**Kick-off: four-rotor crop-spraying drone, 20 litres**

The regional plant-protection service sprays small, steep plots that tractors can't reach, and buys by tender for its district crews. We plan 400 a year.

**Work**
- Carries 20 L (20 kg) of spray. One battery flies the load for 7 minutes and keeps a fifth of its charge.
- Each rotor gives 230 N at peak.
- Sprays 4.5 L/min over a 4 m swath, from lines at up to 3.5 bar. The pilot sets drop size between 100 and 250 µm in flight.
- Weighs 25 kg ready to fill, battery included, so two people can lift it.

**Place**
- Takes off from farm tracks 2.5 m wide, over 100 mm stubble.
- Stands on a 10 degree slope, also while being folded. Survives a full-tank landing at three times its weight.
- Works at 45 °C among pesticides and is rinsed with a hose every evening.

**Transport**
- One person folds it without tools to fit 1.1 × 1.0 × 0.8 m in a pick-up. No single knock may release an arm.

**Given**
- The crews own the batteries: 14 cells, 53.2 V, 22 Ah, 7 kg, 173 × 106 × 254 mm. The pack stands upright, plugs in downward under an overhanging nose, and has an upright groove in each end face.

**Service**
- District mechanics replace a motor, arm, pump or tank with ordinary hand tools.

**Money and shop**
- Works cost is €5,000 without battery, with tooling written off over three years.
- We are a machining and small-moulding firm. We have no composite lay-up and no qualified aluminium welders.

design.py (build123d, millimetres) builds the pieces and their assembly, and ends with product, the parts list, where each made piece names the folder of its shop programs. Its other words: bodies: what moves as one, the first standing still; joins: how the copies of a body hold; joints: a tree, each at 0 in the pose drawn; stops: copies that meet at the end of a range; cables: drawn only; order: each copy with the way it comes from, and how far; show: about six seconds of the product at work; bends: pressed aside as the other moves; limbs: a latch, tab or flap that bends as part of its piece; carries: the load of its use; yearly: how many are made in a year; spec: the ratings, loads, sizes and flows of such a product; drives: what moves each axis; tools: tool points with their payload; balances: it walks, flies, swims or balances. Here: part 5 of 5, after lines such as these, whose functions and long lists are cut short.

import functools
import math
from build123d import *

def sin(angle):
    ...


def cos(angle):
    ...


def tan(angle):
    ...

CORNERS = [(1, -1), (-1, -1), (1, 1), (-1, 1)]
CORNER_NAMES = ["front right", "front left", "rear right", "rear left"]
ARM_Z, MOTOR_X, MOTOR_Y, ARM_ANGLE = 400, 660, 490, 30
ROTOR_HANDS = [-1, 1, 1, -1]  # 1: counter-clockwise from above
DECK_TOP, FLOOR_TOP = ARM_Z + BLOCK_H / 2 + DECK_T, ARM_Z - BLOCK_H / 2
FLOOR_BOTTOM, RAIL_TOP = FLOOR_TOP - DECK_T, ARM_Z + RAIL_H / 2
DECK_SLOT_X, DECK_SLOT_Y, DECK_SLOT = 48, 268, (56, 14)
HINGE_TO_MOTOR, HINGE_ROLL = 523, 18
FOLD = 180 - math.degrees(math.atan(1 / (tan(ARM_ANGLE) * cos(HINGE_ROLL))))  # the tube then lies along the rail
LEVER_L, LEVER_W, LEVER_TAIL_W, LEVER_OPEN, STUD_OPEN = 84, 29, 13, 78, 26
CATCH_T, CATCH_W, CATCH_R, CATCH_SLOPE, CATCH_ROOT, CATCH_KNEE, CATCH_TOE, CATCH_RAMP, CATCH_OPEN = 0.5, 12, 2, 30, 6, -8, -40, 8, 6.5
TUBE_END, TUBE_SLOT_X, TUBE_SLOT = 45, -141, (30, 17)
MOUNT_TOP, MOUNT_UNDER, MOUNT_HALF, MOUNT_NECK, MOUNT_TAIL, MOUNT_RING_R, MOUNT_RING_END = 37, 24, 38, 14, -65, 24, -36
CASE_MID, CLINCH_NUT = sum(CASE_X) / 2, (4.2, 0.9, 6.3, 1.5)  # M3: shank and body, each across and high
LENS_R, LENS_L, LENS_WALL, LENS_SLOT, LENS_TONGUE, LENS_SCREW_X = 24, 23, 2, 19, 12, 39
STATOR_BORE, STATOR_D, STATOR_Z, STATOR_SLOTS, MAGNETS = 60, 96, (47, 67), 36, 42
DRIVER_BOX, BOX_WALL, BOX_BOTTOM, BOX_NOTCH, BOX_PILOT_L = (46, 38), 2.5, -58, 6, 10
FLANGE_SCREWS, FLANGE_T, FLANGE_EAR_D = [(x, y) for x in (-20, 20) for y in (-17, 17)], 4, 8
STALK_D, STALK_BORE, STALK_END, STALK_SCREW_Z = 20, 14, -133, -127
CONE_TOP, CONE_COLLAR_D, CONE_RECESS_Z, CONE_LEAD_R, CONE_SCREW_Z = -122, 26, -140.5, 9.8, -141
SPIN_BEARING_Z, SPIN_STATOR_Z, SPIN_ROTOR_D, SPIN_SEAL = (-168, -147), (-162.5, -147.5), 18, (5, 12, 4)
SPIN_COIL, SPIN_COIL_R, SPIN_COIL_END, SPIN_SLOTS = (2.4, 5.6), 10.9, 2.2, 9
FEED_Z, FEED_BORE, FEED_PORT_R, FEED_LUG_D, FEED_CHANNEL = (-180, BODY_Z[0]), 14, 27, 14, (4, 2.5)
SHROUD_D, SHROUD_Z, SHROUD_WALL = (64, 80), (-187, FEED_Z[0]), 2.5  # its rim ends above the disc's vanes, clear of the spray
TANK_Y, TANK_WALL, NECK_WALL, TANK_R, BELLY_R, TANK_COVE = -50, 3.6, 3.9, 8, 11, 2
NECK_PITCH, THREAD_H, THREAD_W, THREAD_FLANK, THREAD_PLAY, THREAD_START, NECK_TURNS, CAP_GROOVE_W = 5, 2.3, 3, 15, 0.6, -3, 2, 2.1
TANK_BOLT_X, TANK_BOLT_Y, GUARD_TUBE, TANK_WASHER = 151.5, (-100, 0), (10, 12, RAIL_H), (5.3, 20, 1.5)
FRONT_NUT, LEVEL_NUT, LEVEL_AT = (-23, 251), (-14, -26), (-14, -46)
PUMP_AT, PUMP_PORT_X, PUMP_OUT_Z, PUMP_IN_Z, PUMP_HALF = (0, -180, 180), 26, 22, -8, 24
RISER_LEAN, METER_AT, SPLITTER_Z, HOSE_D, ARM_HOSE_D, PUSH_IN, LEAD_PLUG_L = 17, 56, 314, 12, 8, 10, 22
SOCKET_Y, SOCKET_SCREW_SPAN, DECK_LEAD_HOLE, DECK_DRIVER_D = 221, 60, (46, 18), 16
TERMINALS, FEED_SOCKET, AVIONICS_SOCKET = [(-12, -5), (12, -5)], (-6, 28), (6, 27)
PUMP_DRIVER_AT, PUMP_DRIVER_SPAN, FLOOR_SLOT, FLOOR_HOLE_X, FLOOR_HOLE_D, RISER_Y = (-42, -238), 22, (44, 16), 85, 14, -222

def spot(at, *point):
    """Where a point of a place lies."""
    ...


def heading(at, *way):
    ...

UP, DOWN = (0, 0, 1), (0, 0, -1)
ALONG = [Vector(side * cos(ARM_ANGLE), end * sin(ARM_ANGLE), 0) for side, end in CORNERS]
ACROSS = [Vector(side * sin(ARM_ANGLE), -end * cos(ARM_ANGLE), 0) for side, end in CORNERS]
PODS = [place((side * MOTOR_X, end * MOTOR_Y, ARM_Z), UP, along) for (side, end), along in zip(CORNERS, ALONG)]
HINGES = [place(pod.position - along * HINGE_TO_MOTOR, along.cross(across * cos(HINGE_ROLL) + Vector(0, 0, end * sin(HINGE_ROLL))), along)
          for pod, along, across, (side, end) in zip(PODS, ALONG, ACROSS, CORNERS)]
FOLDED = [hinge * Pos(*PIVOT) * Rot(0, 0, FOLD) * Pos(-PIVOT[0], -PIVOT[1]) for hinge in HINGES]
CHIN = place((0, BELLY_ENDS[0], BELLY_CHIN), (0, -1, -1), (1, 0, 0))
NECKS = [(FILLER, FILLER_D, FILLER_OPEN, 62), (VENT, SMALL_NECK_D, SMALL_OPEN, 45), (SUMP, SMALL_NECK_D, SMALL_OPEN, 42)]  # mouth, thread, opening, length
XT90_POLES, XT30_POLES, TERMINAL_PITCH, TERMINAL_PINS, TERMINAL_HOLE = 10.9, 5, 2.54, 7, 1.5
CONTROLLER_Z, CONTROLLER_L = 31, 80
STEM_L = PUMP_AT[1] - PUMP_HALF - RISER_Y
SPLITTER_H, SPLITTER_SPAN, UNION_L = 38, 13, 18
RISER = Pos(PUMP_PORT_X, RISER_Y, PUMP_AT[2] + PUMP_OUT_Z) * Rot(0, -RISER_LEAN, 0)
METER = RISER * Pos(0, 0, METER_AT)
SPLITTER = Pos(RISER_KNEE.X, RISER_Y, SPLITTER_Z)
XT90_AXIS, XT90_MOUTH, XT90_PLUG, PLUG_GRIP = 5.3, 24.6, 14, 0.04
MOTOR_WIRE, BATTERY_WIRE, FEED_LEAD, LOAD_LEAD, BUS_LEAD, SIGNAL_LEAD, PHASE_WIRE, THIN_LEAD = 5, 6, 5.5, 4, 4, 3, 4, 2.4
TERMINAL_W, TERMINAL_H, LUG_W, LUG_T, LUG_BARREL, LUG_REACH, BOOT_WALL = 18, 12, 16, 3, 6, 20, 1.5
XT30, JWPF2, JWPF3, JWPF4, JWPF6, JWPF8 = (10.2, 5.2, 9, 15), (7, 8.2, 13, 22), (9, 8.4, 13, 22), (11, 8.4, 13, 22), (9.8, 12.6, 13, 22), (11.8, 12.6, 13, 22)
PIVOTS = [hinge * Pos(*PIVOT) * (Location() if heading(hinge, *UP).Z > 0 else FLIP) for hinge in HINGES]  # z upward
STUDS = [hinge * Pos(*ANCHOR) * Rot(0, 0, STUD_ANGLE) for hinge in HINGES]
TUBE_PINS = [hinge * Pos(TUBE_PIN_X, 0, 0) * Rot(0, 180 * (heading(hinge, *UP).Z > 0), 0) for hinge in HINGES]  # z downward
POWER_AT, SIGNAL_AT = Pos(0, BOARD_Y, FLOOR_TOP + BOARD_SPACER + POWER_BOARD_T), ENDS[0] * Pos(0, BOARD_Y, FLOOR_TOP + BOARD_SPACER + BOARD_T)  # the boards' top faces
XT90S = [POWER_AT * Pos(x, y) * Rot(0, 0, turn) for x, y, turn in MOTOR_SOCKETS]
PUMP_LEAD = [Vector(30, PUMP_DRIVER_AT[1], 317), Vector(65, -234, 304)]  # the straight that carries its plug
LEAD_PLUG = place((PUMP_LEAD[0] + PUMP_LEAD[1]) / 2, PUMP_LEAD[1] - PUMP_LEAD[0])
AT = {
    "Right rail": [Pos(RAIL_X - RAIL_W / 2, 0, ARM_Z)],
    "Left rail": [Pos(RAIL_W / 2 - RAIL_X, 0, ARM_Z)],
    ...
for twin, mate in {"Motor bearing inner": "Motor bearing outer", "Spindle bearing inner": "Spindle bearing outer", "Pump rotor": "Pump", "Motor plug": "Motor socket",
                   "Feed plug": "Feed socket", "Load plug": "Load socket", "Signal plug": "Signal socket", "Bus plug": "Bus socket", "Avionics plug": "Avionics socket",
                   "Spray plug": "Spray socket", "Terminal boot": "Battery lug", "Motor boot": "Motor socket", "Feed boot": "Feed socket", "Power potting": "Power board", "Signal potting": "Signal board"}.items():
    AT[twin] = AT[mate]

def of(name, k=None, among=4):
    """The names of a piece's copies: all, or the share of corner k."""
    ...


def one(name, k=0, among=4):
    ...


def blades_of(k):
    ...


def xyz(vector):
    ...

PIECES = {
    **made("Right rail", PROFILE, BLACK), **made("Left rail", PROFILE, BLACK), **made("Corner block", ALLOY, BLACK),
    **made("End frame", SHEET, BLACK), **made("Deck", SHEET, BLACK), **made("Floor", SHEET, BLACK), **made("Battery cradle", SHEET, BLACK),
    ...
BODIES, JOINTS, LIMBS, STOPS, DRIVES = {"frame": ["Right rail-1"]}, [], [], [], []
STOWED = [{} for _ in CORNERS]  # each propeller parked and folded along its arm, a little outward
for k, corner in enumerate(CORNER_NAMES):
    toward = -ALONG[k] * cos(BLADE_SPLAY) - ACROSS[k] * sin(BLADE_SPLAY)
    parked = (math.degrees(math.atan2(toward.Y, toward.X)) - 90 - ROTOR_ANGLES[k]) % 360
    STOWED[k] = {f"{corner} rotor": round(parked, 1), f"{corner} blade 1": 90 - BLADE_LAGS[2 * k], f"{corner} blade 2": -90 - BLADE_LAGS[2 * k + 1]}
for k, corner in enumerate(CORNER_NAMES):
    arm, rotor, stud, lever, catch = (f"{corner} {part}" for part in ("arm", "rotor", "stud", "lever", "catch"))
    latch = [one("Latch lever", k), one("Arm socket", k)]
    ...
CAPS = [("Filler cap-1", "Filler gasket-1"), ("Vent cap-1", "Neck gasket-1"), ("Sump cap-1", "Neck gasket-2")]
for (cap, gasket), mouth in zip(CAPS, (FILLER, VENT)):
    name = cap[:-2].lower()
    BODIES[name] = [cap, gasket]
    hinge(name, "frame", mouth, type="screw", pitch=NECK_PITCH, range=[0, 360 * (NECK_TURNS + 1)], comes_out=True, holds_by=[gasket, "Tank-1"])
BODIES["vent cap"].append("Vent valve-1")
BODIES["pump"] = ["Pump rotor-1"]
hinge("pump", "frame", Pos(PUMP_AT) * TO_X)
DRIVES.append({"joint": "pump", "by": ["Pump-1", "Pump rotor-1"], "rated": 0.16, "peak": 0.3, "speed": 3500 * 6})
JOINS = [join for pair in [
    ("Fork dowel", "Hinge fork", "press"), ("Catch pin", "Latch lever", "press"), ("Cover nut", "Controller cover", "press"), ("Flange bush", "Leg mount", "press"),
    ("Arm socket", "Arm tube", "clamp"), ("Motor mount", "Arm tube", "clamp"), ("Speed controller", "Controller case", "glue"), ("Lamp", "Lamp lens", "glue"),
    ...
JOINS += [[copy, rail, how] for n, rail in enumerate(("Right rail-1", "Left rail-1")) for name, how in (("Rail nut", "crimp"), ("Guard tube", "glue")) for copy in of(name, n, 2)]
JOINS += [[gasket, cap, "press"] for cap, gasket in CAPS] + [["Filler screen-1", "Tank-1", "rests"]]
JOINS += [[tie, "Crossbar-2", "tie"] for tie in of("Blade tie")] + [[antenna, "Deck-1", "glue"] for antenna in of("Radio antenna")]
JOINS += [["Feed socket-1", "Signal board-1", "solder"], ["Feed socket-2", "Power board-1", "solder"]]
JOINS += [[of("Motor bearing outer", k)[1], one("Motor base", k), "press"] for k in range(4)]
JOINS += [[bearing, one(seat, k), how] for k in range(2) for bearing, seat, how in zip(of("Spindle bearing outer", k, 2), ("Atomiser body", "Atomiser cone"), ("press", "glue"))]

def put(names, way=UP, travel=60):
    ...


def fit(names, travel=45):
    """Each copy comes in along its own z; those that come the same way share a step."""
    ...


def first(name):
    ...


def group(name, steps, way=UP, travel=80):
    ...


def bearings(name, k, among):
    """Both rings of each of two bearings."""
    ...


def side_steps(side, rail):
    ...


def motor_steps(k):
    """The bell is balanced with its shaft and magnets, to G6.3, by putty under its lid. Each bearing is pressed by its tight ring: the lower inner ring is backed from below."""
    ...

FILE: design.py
def atomiser_steps(k):
    """A tube anvil backs the lower inner ring through the seal's empty seat while the spindle is pressed in. The seal follows, over a fitting sleeve."""
    lower, upper = bearings("Spindle bearing", k, 2)
    spindle = first(one("Atomiser spindle", k)) + put(of("Atomiser magnet", k, 2)) + put(upper)
    cone = first(one("Atomiser cone", k)) + put(of("Lead sleeve", k, 2), DOWN)
    return (first(one("Atomiser body", k)) + put(lower) + put(of("Atomiser stator", k, 2)) + group(f"spindle {k + 1}", spindle) + put(of("Lip seal", k, 2), DOWN)
            + group(f"cone {k + 1}", cone) + fit(of("Cone screw", k, 2)) + put(of("Feed ring", k, 2), DOWN) + put(of("Disc shroud", k, 2), DOWN) + fit(of("Shroud screw", k, 2))
            + fit(of("Disc collar", k, 2)) + put(of("Atomiser disc", k, 2), DOWN) + fit(of("Disc washer", k, 2)) + fit(of("Disc nut", k, 2))
            + fit(of("Hose nipple", k, 2)) + put(of("Atomiser stalk", k, 2)) + fit(of("Stalk screw", k, 2))
            + fit(of("Stalk nut", k, 2)) + put(of("Atomiser driver", k, 2)))


def arm_steps(k):
    cover = first(one("Controller cover", k)) + fit(of("Cover nut", k), 10)
    controller = first(one("Controller case", k)) + put(of("Speed controller", k), DOWN) + group(f"cover {k + 1}", cover, DOWN) + fit(of("Case screw", k))
    lamp = first(one("Lamp lens", k)) + put(of("Lamp", k), -ALONG[k])
    return (first(one("Arm tube", k)) + put(of("Arm socket", k), -ALONG[k]) + fit(of("Tube screw", k)[:1]) + fit(of("Socket screw", k))
            + put(of("Motor mount", k), ALONG[k], 130) + fit(of("Band screw", k)) + fit(of("Mount screw", k))
            + group(f"controller {k + 1}", controller) + fit(of("Tab screw", k)) + put(of("Controller saddle", k), DOWN) + fit(of("Saddle screw", k))
            + group(f"motor {k + 1}", motor_steps(k)) + fit(of("Motor screw", k)) + group(f"lamp {k + 1}", lamp, ALONG[k], 30) + fit(of("Lens screw", k)))


def fork_steps(k):
    return (first(one("Hinge fork", k)) + fit(of("Fork dowel", k)) + fit(of("Anchor pin", k)) + put(of("Latch spring", k), heading(STUDS[k], 0, -1, 0), 30) + fit(of("Latch stud", k))
            + [{"put": of("Latch screw", k), "path": [xyz(heading(STUDS[k], -19, y, 0)) for y in (0, -30)]}])


def hinge_steps(k):
    """Hangs an arm on its fork and latches it."""
    lever = first(one("Latch lever", k)) + fit(of("Catch pin", k)) + fit(of("Lever pin", k))
    return (group(f"arm {k + 1}", arm_steps(k), ALONG[k]) + put(of("Hinge washer", k), heading(HINGES[k], 0, 1, 0), 30) + fit(of("Hinge pin", k), 70) + fit(of("Hinge screw", k), 20)
            + group(f"lever {k + 1}", lever, heading(STUDS[k], 1, 0, 0), 120) + fit(of("Safety catch", k)) + fit(of("Tube screw", k)[1:]))


def propeller_steps(k):
    """The blades are a weighed pair, and the whole rotor is checked on the balancer."""
    washers = of("Blade washer", k)
    return (put(of("Blade clamp", k)) + fit(of("Clamp screw", k)) + put(of("Blade bush", k)) + put(washers[::2]) + put(blades_of(k)) + put(washers[1::2])
            + put(of("Blade spring", k)) + put(of("Blade strap", k)) + fit(of("Blade bolt", k)))


def cap_steps(cap, gasket, mouth):
    aside, screwed_on = group(cap[:-2].lower(), first(cap) + put([gasket] + ["Vent valve-1"] * (cap == "Vent cap-1"), heading(mouth, *DOWN), 20), heading(mouth, *UP), 18)
    return [aside, {**screwed_on, "lead": NECK_PITCH, "at": xyz(mouth.position)}]


def leg_steps(n):
    corners = (n, n + 2)
    return (first(one("Leg hoop", n)) + [{"put": [sleeve], "along": one("Leg hoop", n)} for sleeve in (one("Foot sleeve", n), one("Heel sleeve", n))]
            + fit([one("Leg mount", k) for k in corners], 60) + fit([c for k in corners for c in of("Flange bush", k)], 10)
            + fit([one("Leg bolt", k) for k in corners]) + fit([one("Leg nut", k) for k in corners]))


FRAME_STEPS = (side_steps(1, "Right rail-1") + fit(of("End frame")) + fit(of("End frame screw", 0) + of("End frame screw", 2))
               + group("left side", side_steps(-1, "Left rail-1"), (-1, 0, 0)) + fit(of("End frame screw", 1) + of("End frame screw", 3))
               + [step for k in range(4) for step in group(f"fork {k + 1}", fork_steps(k), ALONG[k]) + fit(of("Fork screw", k), 70) + put(of("Arm clip", k), (CORNERS[k][0], 0, 0))]
               + fit(of("Clip screw")) + fit(of("Clip pad"), 22) + put(of("Floor"), DOWN) + put(of("Grommet"), DOWN, 20))
GEAR_STEPS = (group("right leg", leg_steps(0), DOWN) + group("left leg", leg_steps(1), DOWN) + fit(of("Leg mount screw"), 20)
              + put("Crossbar-1", (0, -1, 0)) + group("rear crossbar", first("Crossbar-2") + put(of("Blade tie"), (1, 0, 0), 320), (0, 1, 0))
              + fit(of("Right tee half"), 30) + fit(of("Left tee half"), 30)
              + fit(of("Tee leg screw") + of("Tee bar screw") + of("Tee web screw")) + fit(of("Tee nut"), 20))
POWER_STEPS = first("Power board-1") + put(of("Motor socket") + of("Terminal") + ["Feed socket-2", "Avionics socket-1"]) + [{"put": ["Power potting-1"], "in_place": "poured"}]
SIGNAL_STEPS = first("Signal board-1") + put(of("Load socket") + of("Signal socket") + ["Bus socket-1", "Spray socket-1", "Feed socket-1"]) + [{"put": ["Signal potting-1"], "in_place": "poured"}]
ELECTRIC_STEPS = (put(of("Board spacer")) + group("power board", POWER_STEPS) + group("signal board", SIGNAL_STEPS) + fit(of("Board screw"))
                  + put(of("Motor plug")[::2], (1, 0, 0), 25) + put(of("Motor plug")[1::2], (-1, 0, 0), 25)
                  + put(of("Feed plug") + of("Avionics plug") + of("Load plug") + of("Signal plug") + of("Bus plug") + of("Spray plug")) + [{"put": of("Motor boot") + of("Feed boot"), "in_place": "threaded"}] + put(of("Deck")) + fit(of("Deck screw"))
                  + put(["Flight controller-1", "Satellite antenna-1", "Receiver-1", "Power module-1", "CAN hub-1", "Battery socket-1"] + of("Radio antenna")) + fit(of("Battery socket screw"))
                  # The socket's leads drop through the deck; their lugs are screwed down through its two holes, and the boots are drawn along them and over.
                  + put(of("Battery lug"), (0, -1, 0), 110) + fit(of("Terminal screw"), 60) + [{"put": of("Terminal boot"), "in_place": "threaded"}]
                  + put(of("Canopy spacer") + of("Tail spacer")) + put("Pump driver-1", DOWN) + fit(of("Driver screw"), 15)
                  + [{"put": ["Battery cradle-1"], "path": [[0, -45, 0], [0, -45, 220]]}] + put(of("Battery guide")) + fit(of("Cradle screw")) + fit(of("Cradle leg screw"), 15))
# The inserts stand in the mould first; the powder is poured in and melts round them.
TANK_STEPS = ([{"put": of("Side nut") + of("Sealed nut")}, {"put": ["Tank-1"], "in_place": "poured"}] + fit(["Filler screen-1", "Sump strainer-1"], 60)
              + [step for pair, neck in zip(CAPS, NECKS) for step in cap_steps(*pair, neck[0])] + fit(["Outlet elbow-1"]) + fit(["Level sensor-1"]) + fit(["Sensor screw-1"]))
PUMP_STEPS = (fit(["Pump bracket-1"]) + fit(of("Bracket screw")) + put(["Pump-1", "Pump rotor-1"], heading(CHIN, *UP)) + fit(of("Pump screw"))
              + [{"put": ["Suction hose-1"], "in_place": "threaded"}] + put("Stem elbow-1", (0, -1, 0)) + fit(["Flowmeter-1"], 20) + put("Riser hose-1", heading(METER, *UP), 14)
              + put("Riser union-1", UP, 14) + put("Splitter-1", UP, 14) + put("Lead plug-1", (0, -1, 0)))
SPRAYER_STEPS = [step for k in range(2) for step in put(of("Driver box", k, 2), DOWN) + fit(of("Box screw", k, 2)) + group(f"atomiser {k + 1}", atomiser_steps(k), DOWN)
                 + [{"put": [screw], "path": [[0, 0, -20], xyz(heading(PODS[k], 3 * x, 3 * y, 0) + Vector(0, 0, -20))]} for screw, (x, y) in zip(of("Flange screw", k, 2), FLANGE_SCREWS)]]
ORDER = (FRAME_STEPS + GEAR_STEPS + [step for k in range(4) for step in hinge_steps(k)] + SPRAYER_STEPS + ELECTRIC_STEPS
         + group("tank", TANK_STEPS, UP, 360) + fit(of("Tank washer")) + fit(of("Tank screw"), 80) + PUMP_STEPS + put(["Canopy-1", "Tail cover-1"], UP, 130) + fit(of("Cover screw"))
         + [step for k in range(4) for step in propeller_steps(k)] + put("Battery-1", UP, 260) + [{"put": [strap], "in_place": "tied"} for strap in of("Battery strap")])


# ---------------------------------------------------------------- cables and hoses

RED_WIRE, BLACK_WIRE = "#b8201a rubber", "black rubber"
MOTOR_RUN_Z, SIGNAL_RUN_Z, FEED_RUN_Z, GUARD_PASS_X = 380, 411, 416.5, 161.5


def cable(d, finish, *runs):
    """A cable through corners that are rounded to 3.3 diameters. Each run is a body and the corners that lie on it; a point of a curve comes with its direction."""
    corners, through = [(body, *(point if len(tuple(point)) == 2 else (Vector(point), None))) for body, *points in runs for point in points], []
    for n, (body, point, way) in enumerate(corners):
        come = (point - corners[n - 1][1]).normalized() if n else None
        go = (corners[n + 1][1] - point).normalized() if n + 1 < len(corners) else None
        if way is not None:
            through.append([body, xyz(point), xyz(way)])
        elif come is None or go is None or come.get_angle(go) < 1:
            through.append([body, xyz(point), xyz(go if come is None else come)])
        else:
            reach = 3.3 * d * tan(come.get_angle(go) / 2) + 0.5
            through += [[body, xyz(point - come * reach), xyz(come)], [body, xyz(point + go * reach), xyz(go)]]
    return {"d": d, "finish": finish, "through": through}


def lane(k, from_motor, across, up):
    """A point inside arm k."""
    return PODS[k].position - ALONG[k] * from_motor + ACROSS[k] * across + Vector(0, 0, up)


def lane_at(k, x, across, up):
    """Where that line through the fork and the corner block reaches x."""
    return lane(k, (MOTOR_X + across * sin(ARM_ANGLE) - x) / cos(ARM_ANGLE), across, up)


SLACK, SLACK_R, SLACK_TURNS, SLACK_RAMP, SLACK_SWELL, SLACK_POINTS = (510, 226), 13.7, 3, 0.08, 0.26, 24


def slack(k, across, up, t):
    """A lead on its loose turns along the tube's wall, t from 0 to 1. Folding draws 55 mm of hose and 30 to 40 of each lead round the pin;
    the turns close up and give 68 and 47, and the springy hose winds them back."""
    ramp = min(t, 1 - t, SLACK_RAMP) / SLACK_RAMP
    wound = (SLACK_RAMP * ramp ** 2 / 2 + max(min(t, 1 - t) - SLACK_RAMP, 0)) / (1 - SLACK_RAMP)
    angle = math.degrees(math.atan2(up, across)) + 360 * SLACK_TURNS * (wound if t < 0.5 else 1 - wound)
    radius = SLACK_R + (math.hypot(across, up) - SLACK_R) * (1 + cos(180 * min(t, 1 - t, SLACK_SWELL) / SLACK_SWELL)) / 2
    return lane(k, SLACK[0] + (SLACK[1] - SLACK[0]) * t, radius * cos(angle), radius * sin(angle))


def through_hinge(k, across, up, *in_pod):
    """From the fork across the hinge, then down the tube, where the slack for folding lies."""
    turns = [(slack(k, across, up, t), (slack(k, across, up, t + 1e-4) - slack(k, across, up, t - 1e-4)).normalized()) for t in (n / SLACK_POINTS for n in range(SLACK_POINTS + 1))]
    return (("frame", lane(k, HINGE_TO_MOTOR + 4, across, up)),
            (f"{CORNER_NAMES[k]} arm", *turns, lane(k, SLACK[1] - 8, across, up), *(spot(PODS[k], *point) for point in in_pod)))


def from_plug(name, n, size, rise):
    """The top of an upright plug, and the corner above it."""
    return spot(AT[name][n], 0, 0, size[3]), spot(AT[name][n], 0, 0, size[3] + rise)


def past_guards(side, z):
    """Forward through a rail, outside the tubes that guard the tank's screws."""
    return [(side * GUARD_PASS_X, y, z) for y in (TANK_BOLT_Y[1] + 15, TANK_BOLT_Y[0] - 3)]


HOSE_LOOP = [((47, 2, -100), (-0.32, -0.04, -0.95)), ((FEED_PORT_R, 0, FEED_Z[1] + 19), DOWN), ((FEED_PORT_R, 0, FEED_Z[1] + 17 - PUSH_IN), DOWN)]
CABLES = []

for k, (side, end) in enumerate(CORNERS):
    arm, plug = f"{CORNER_NAMES[k]} arm", XT90S[k]
    for sign, colour in ((-1, RED_WIRE), (1, BLACK_WIRE)):
        start, pole = spot(plug, XT90_MOUTH + XT90_PLUG, sign * XT90_POLES / 2, XT90_AXIS), sign * side  # pole 1 takes the outer and upper lane
        if end > 0:
            run = [start, (side * (86 + 3 * pole), start.Y, start.Z), (side * 101, 178, ARM_Z + 3 * pole), lane_at(k, 128, 4, 3 * pole)]
        else:
            rail = side * (153 + 3 * pole)
            run = [start, (side * (99 + 3 * pole), start.Y, start.Z), (side * (100 + 3 * pole), 196 + 2 * pole, start.Z), (rail, 178 + 2 * pole, start.Z), (rail, 120, MOTOR_RUN_Z + 3 * pole),
                   *past_guards(side, MOTOR_RUN_Z + 3 * pole), (side * 151, -150, ARM_Z + 3 * pole), lane_at(k, 151, 4, 3 * pole)]
        CABLES.append(cable(MOTOR_WIRE, colour, ("frame", *run), *through_hinge(k, 4, 3 * pole, (-190, 3 * sign, 0), (-139, 3 * sign, 0), (-139, 3 * sign, CONTROLLER_Z))))
    top, over = from_plug("Signal plug", k, JWPF3, 11)
    if end < 0:
        inward = [(over.X, -236, over.Z), (side * 100, -192, ARM_Z + 8.5), lane_at(k, 126, -2, 8.5)]
    else:
        inward = [(over.X, -218, over.Z), (side * 100, -183, SIGNAL_RUN_Z), (side * 149, -168, SIGNAL_RUN_Z), *past_guards(side, SIGNAL_RUN_Z)[::-1], (side * 151, 100, SIGNAL_RUN_Z),
                  (side * 151, 170, ARM_Z + 8.5), lane_at(k, 147, -2, 8.5)]
    CABLES.append(cable(SIGNAL_LEAD, BLACK_WIRE, ("frame", top, over, *inward), *through_hinge(k, -2, 8.5, (-190, 0, 8), (-148, 0, 8), (-148, 0, CONTROLLER_Z))))
    for y in (-4.2, 0, 4.2):
        CABLES.append(cable(PHASE_WIRE, BLACK_WIRE, (arm, *(spot(PODS[k], *p) for p in ((CASE_MID + CONTROLLER_L / 2, y, 33), (-38, y, 30), (-38, y, STATOR_Z[0] - 2))))))
    CABLES.append(cable(THIN_LEAD, BLACK_WIRE, (arm, *(spot(PODS[k], *p) for p in ((-131, 0, CONTROLLER_Z), (-131, 0, 12), (44, 0, 12), (55, 0, 6), (TUBE_END + LENS_L - LENS_WALL - 3, 0, 6))))))
    if end < 0:
        top, over = from_plug("Load plug", k, JWPF8, 16)
        CABLES.append(cable(LOAD_LEAD, BLACK_WIRE, ("frame", top, over, (over.X, -230, over.Z - 4), (side * 98, -192, ARM_Z - 8.5), lane_at(k, 126, -1, -8.5)),
                            *through_hinge(k, -1, -8.5, (-180, -5, -10), (51, -5, -8), (51, -2, BOX_BOTTOM + 2.6), (26, 0, BOX_BOTTOM + 2.6), (15, 0, BOX_BOTTOM + 2.6))))
        CABLES.append(cable(THIN_LEAD, BLACK_WIRE, (arm, *(spot(PODS[k], *p) for p in ((0, 0, BOX_BOTTOM), (4, 0, STALK_END + 4), (CONE_LEAD_R, 0, CONE_RECESS_Z + 1.5), (CONE_LEAD_R, 0, SPIN_STATOR_Z[1] + SPIN_COIL_END))))))
        start = spot(SPLITTER, side * SPLITTER_SPAN / 2, 0, SPLITTER_H - PUSH_IN)
        CABLES.append(cable(ARM_HOSE_D, "#e4e6e2 plastic", ("frame", start, (start.X, start.Y, ARM_Z), (side * 70, -200, ARM_Z), lane_at(k, 122, -5.5, 0)),
                            *through_hinge(k, -5.5, 0, (-190, 4, -10), (-90, 4, -10), (0, 4, 3), (56, 4, 3), (56, 4, -45))))
        CABLES[-1]["through"] += [[arm, xyz(spot(PODS[k], *at)), xyz(heading(PODS[k], *way))] for at, way in HOSE_LOOP]
for (x, y), colour in zip(TERMINALS, (RED_WIRE, BLACK_WIRE)):
    lug = spot(POWER_AT, x, y - LUG_REACH, TERMINAL_H + LUG_BARREL / 2)
    CABLES.append(cable(BATTERY_WIRE, colour, ("frame", (x, SOCKET_Y + 5, DECK_TOP - 6), (x, SOCKET_Y + 5, lug.Z), lug)))


def from_power_board(side, plug):
    """From the top of a plug on the power board through a rail to the front bay."""
    return [plug, *((x, y, FEED_RUN_Z) for x, y in ((plug.X, plug.Y), (side * 85, plug.Y - 15), (side * 95, 196), (side * 153, 178), (side * 153, 100))),
            *past_guards(side, FEED_RUN_Z), (side * 146, -178, FEED_RUN_Z), (side * 90, -196, FEED_RUN_Z + 5)]


INLET_TOP = spot(AT["Feed plug"][0], 0, 0, XT30[3])
CABLES.append(cable(FEED_LEAD, BLACK_WIRE, ("frame", *from_power_board(-1, spot(AT["Feed plug"][1], 0, 0, XT30[3])), (0, -215, FEED_RUN_Z + 1), (0, INLET_TOP.Y, FEED_RUN_Z), INLET_TOP)))
CABLES.append(cable(SIGNAL_LEAD, BLACK_WIRE, ("frame", *from_power_board(1, spot(AT["Avionics plug"][0], 0, 0, JWPF2[3])), (DECK_SLOT_X, -220, 421), (DECK_SLOT_X, -244, 421),
                                              (DECK_SLOT_X, -244, 442), (61.5, -244, 442))))
DRIVER_Z, PUMP_LEAD_Y = FLOOR_BOTTOM - 47, PUMP_DRIVER_AT[1]
CABLES += [
    cable(LOAD_LEAD, BLACK_WIRE, ("frame", *from_plug("Load plug", 2, JWPF8, 14), (-FLOOR_HOLE_X, -265, 416), (-FLOOR_HOLE_X, RISER_Y, 410), (-FLOOR_HOLE_X, RISER_Y, 345),
                                  (PUMP_DRIVER_AT[0] - 17, PUMP_LEAD_Y, DRIVER_Z + 4))),
    cable(LOAD_LEAD, BLACK_WIRE, ("frame", (PUMP_DRIVER_AT[0] + 17, PUMP_LEAD_Y, DRIVER_Z - 4), (0, PUMP_LEAD_Y, 312), PUMP_LEAD[0], spot(LEAD_PLUG, 0, 0, -LEAD_PLUG_L / 2))),
    cable(LOAD_LEAD, BLACK_WIRE, ("frame", spot(LEAD_PLUG, 0, 0, LEAD_PLUG_L / 2), PUMP_LEAD[1], (92, -222, 282), (106, -208, 255), (100, -192, PUMP_AT[2] + 18))),
    cable(SIGNAL_LEAD, BLACK_WIRE, ("frame", spot(METER, 16.5, 0, 0), (66, RISER_Y, 270), (77, RISER_Y, 305), (FLOOR_HOLE_X - 3, RISER_Y, 355), (FLOOR_HOLE_X - 3, RISER_Y, 402), (80, -290, 410),
                                    *from_plug("Signal plug", 4, JWPF3, 13)[::-1])),
    cable(THIN_LEAD, BLACK_WIRE, ("frame", spot(CHIN, LEVEL_AT[0] + 11, LEVEL_AT[1], 5), spot(CHIN, 25, -25, 5), (50, -190, 242), (75, -210, 300), (100, RISER_Y, 345), (FLOOR_HOLE_X + 2, RISER_Y, 364),
                                  (FLOOR_HOLE_X + 2, RISER_Y, 414), (FLOOR_HOLE_X + 2, -260, 414), *from_plug("Signal plug", 5, JWPF3, 12)[::-1])),
    *(cable(BUS_LEAD, BLACK_WIRE, ("frame", *from_plug(plug, 0, size, 15), (side * DECK_SLOT_X, -290, 417), (side * DECK_SLOT_X, -290, 445), (side * 32, -270, 445), (side * 32, -258, 445)))
      for plug, size, side in (("Spray plug", JWPF4, 1), ("Bus plug", JWPF6, -1))),
    cable(SIGNAL_LEAD, BLACK_WIRE, ("frame", (61.5, -264, 434), (-63.5, -264, 434))),  # 12 V to the receiver
    cable(THIN_LEAD, BLACK_WIRE, ("frame", (-104.5, -234, 435), (-114, -234, 435), (-128.5, -223, 434))),
    cable(THIN_LEAD, BLACK_WIRE, ("frame", (-72, -228.5, 435), (-72, -206, 435), (110, -206, 435), (127, -213.5, 434))),
    cable(SIGNAL_LEAD, BLACK_WIRE, ("frame", (61.5, -236, 437), (36.5, -236, 437))),
    cable(SIGNAL_LEAD, BLACK_WIRE, ("frame", (-63.5, -236, 437), (-36.5, -236, 437))),
    cable(SIGNAL_LEAD, BLACK_WIRE, ("frame", (96.5, -250, 435), (104, -250, 435))),
    cable(SIGNAL_LEAD, BLACK_WIRE, ("frame", (4, -290, 440), (22, -290, 440), (22, -258, 440))),
    cable(SIGNAL_LEAD, BLACK_WIRE, ("frame", (116, -243, DECK_TOP + 9.5), (116, -243, 454), (60, -243, 462), (25, -243, 462), (25, -243, DECK_TOP + 17.5))),
]

SPIN = {f"{corner} rotor": 1440 * hand for corner, hand in zip(CORNER_NAMES, ROTOR_HANDS)}
SPRAY = {"front right disc": 2880, "front left disc": -2880, "pump": 2160}
PARK = {joint: value + SPIN.get(joint, 0) for stowed in STOWED for joint, value in stowed.items()}

product = {
    "name": "Crop-spraying quadcopter, 20 litres",
    "yearly": 400,
    "pieces": PIECES,
    "bodies": BODIES,
    "joins": JOINS,
    "joints": JOINTS,
    "limbs": LIMBS,
    "stops": STOPS,
    "bends": [list(pair) for pair in zip(of("Clip pad"), of("Arm tube"))],
    "drives": DRIVES,
    "tools": [{"on": "Tank-1", "at": [0, TANK_Y, 360], "payload_kg": 20}],
    "balances": True,  # it flies
    # Supply rails
    #   53 V, 130 A in loaded hover and 360 A with every drive at its peak: battery (550 A) with its own protection, 400 A anti-spark socket, two 50 mm2 flat braids,
    #     400 A terminals, power board. Pulling the battery isolates everything; the transmitter disarms the motors, and each controller stops when its signal is lost.
    #     There is no wired stop button.
    #   53 V, 30 A a motor (85 A peak): power board, XT90, two 10 AWG wires through fork and tube, speed controller, three phase wires, stator.
    #   53 V, 9 A for the spray (18 A peak): power board, slow 16 A fuse, XT30 feed lead in the left rail, signal board, a fast fuse for each load.
    #     Atomisers, 4 A each (7.5 A peak): lead with supply, return and pulse to the driver in its box, motor lead down the stalk.
    #     Pump, 1.2 A (3 A peak): such a lead to the pump driver, motor lead to the pump.
    #   53 V, 1 A for the avionics, which no fault in the spray can cut off: power board, 3.15 A fuse, lead in the right rail, power module.
    #   12 V, 1 A: power module to the receiver, which has an antenna under each ear of the canopy, and to the CAN hub.
    #   5 V, 2 A: power module to the flight controller, and from it to the satellite antenna and by two leads to the signal board. The six-way lead has the four
    #     controllers' signals, the sensors' 5 V and the common return; the four-way lead has flowmeter, level sensor, the pump's pulse and one pulse for both atomisers.
    #     Each lamp hangs on its speed controller.
    "cables": CABLES,
    "order": ORDER,
    "show": [{"move": {**SPIN, **SPRAY}, "seconds": 3, "steady": True},
             {"move": PARK, "seconds": 0.8},
             {"move": {f"{corner} catch": CATCH_OPEN for corner in CORNER_NAMES}, "seconds": 0.2},
             {"move": {f"{corner} lever": -LEVER_OPEN for corner in CORNER_NAMES}, "seconds": 0.4},
             {"move": {f"{corner} catch": 0 for corner in CORNER_NAMES}, "seconds": 0.1},
             {"move": {f"{corner} stud": -STUD_OPEN for corner in CORNER_NAMES}, "seconds": 0.3},
             {"move": {f"{corner} arm": round(FOLD, 2) for corner in CORNER_NAMES[2:]}, "seconds": 1},  # the rear pair first, for slopes
             {"move": {f"{corner} arm": round(FOLD, 2) for corner in CORNER_NAMES[:2]}, "seconds": 1}],
    "carries": [{"on": ["Tank-1"], "newtons": 200}],
    "spec": {"grams": 25000, "volts": 53.2,
             "flows": [{"of": "water", "bar": 3.5, "in": xyz(spot(RISER, 0, STEM_L + PUSH_IN - 2, 0)), "out": xyz(spot(SPLITTER, SPLITTER_SPAN / 2, 0, SPLITTER_H - 4)), "bore": 4},
                       {"of": "water", "bar": 0.3, "in": xyz(spot(PODS[0], FEED_PORT_R, 0, FEED_Z[1] + 3)), "out": xyz(spot(PODS[0], FEED_BORE / 2 - 1.3, 0, SHROUD_Z[1] - 1.5)), "bore": 2}],
             "loads": [{"on": one("Motor mount", k), "newtons": 230, "way": xyz(UP), "at": xyz(spot(PODS[k], 0, 0, MOUNT_TOP))} for k in (0, 2)]},
}
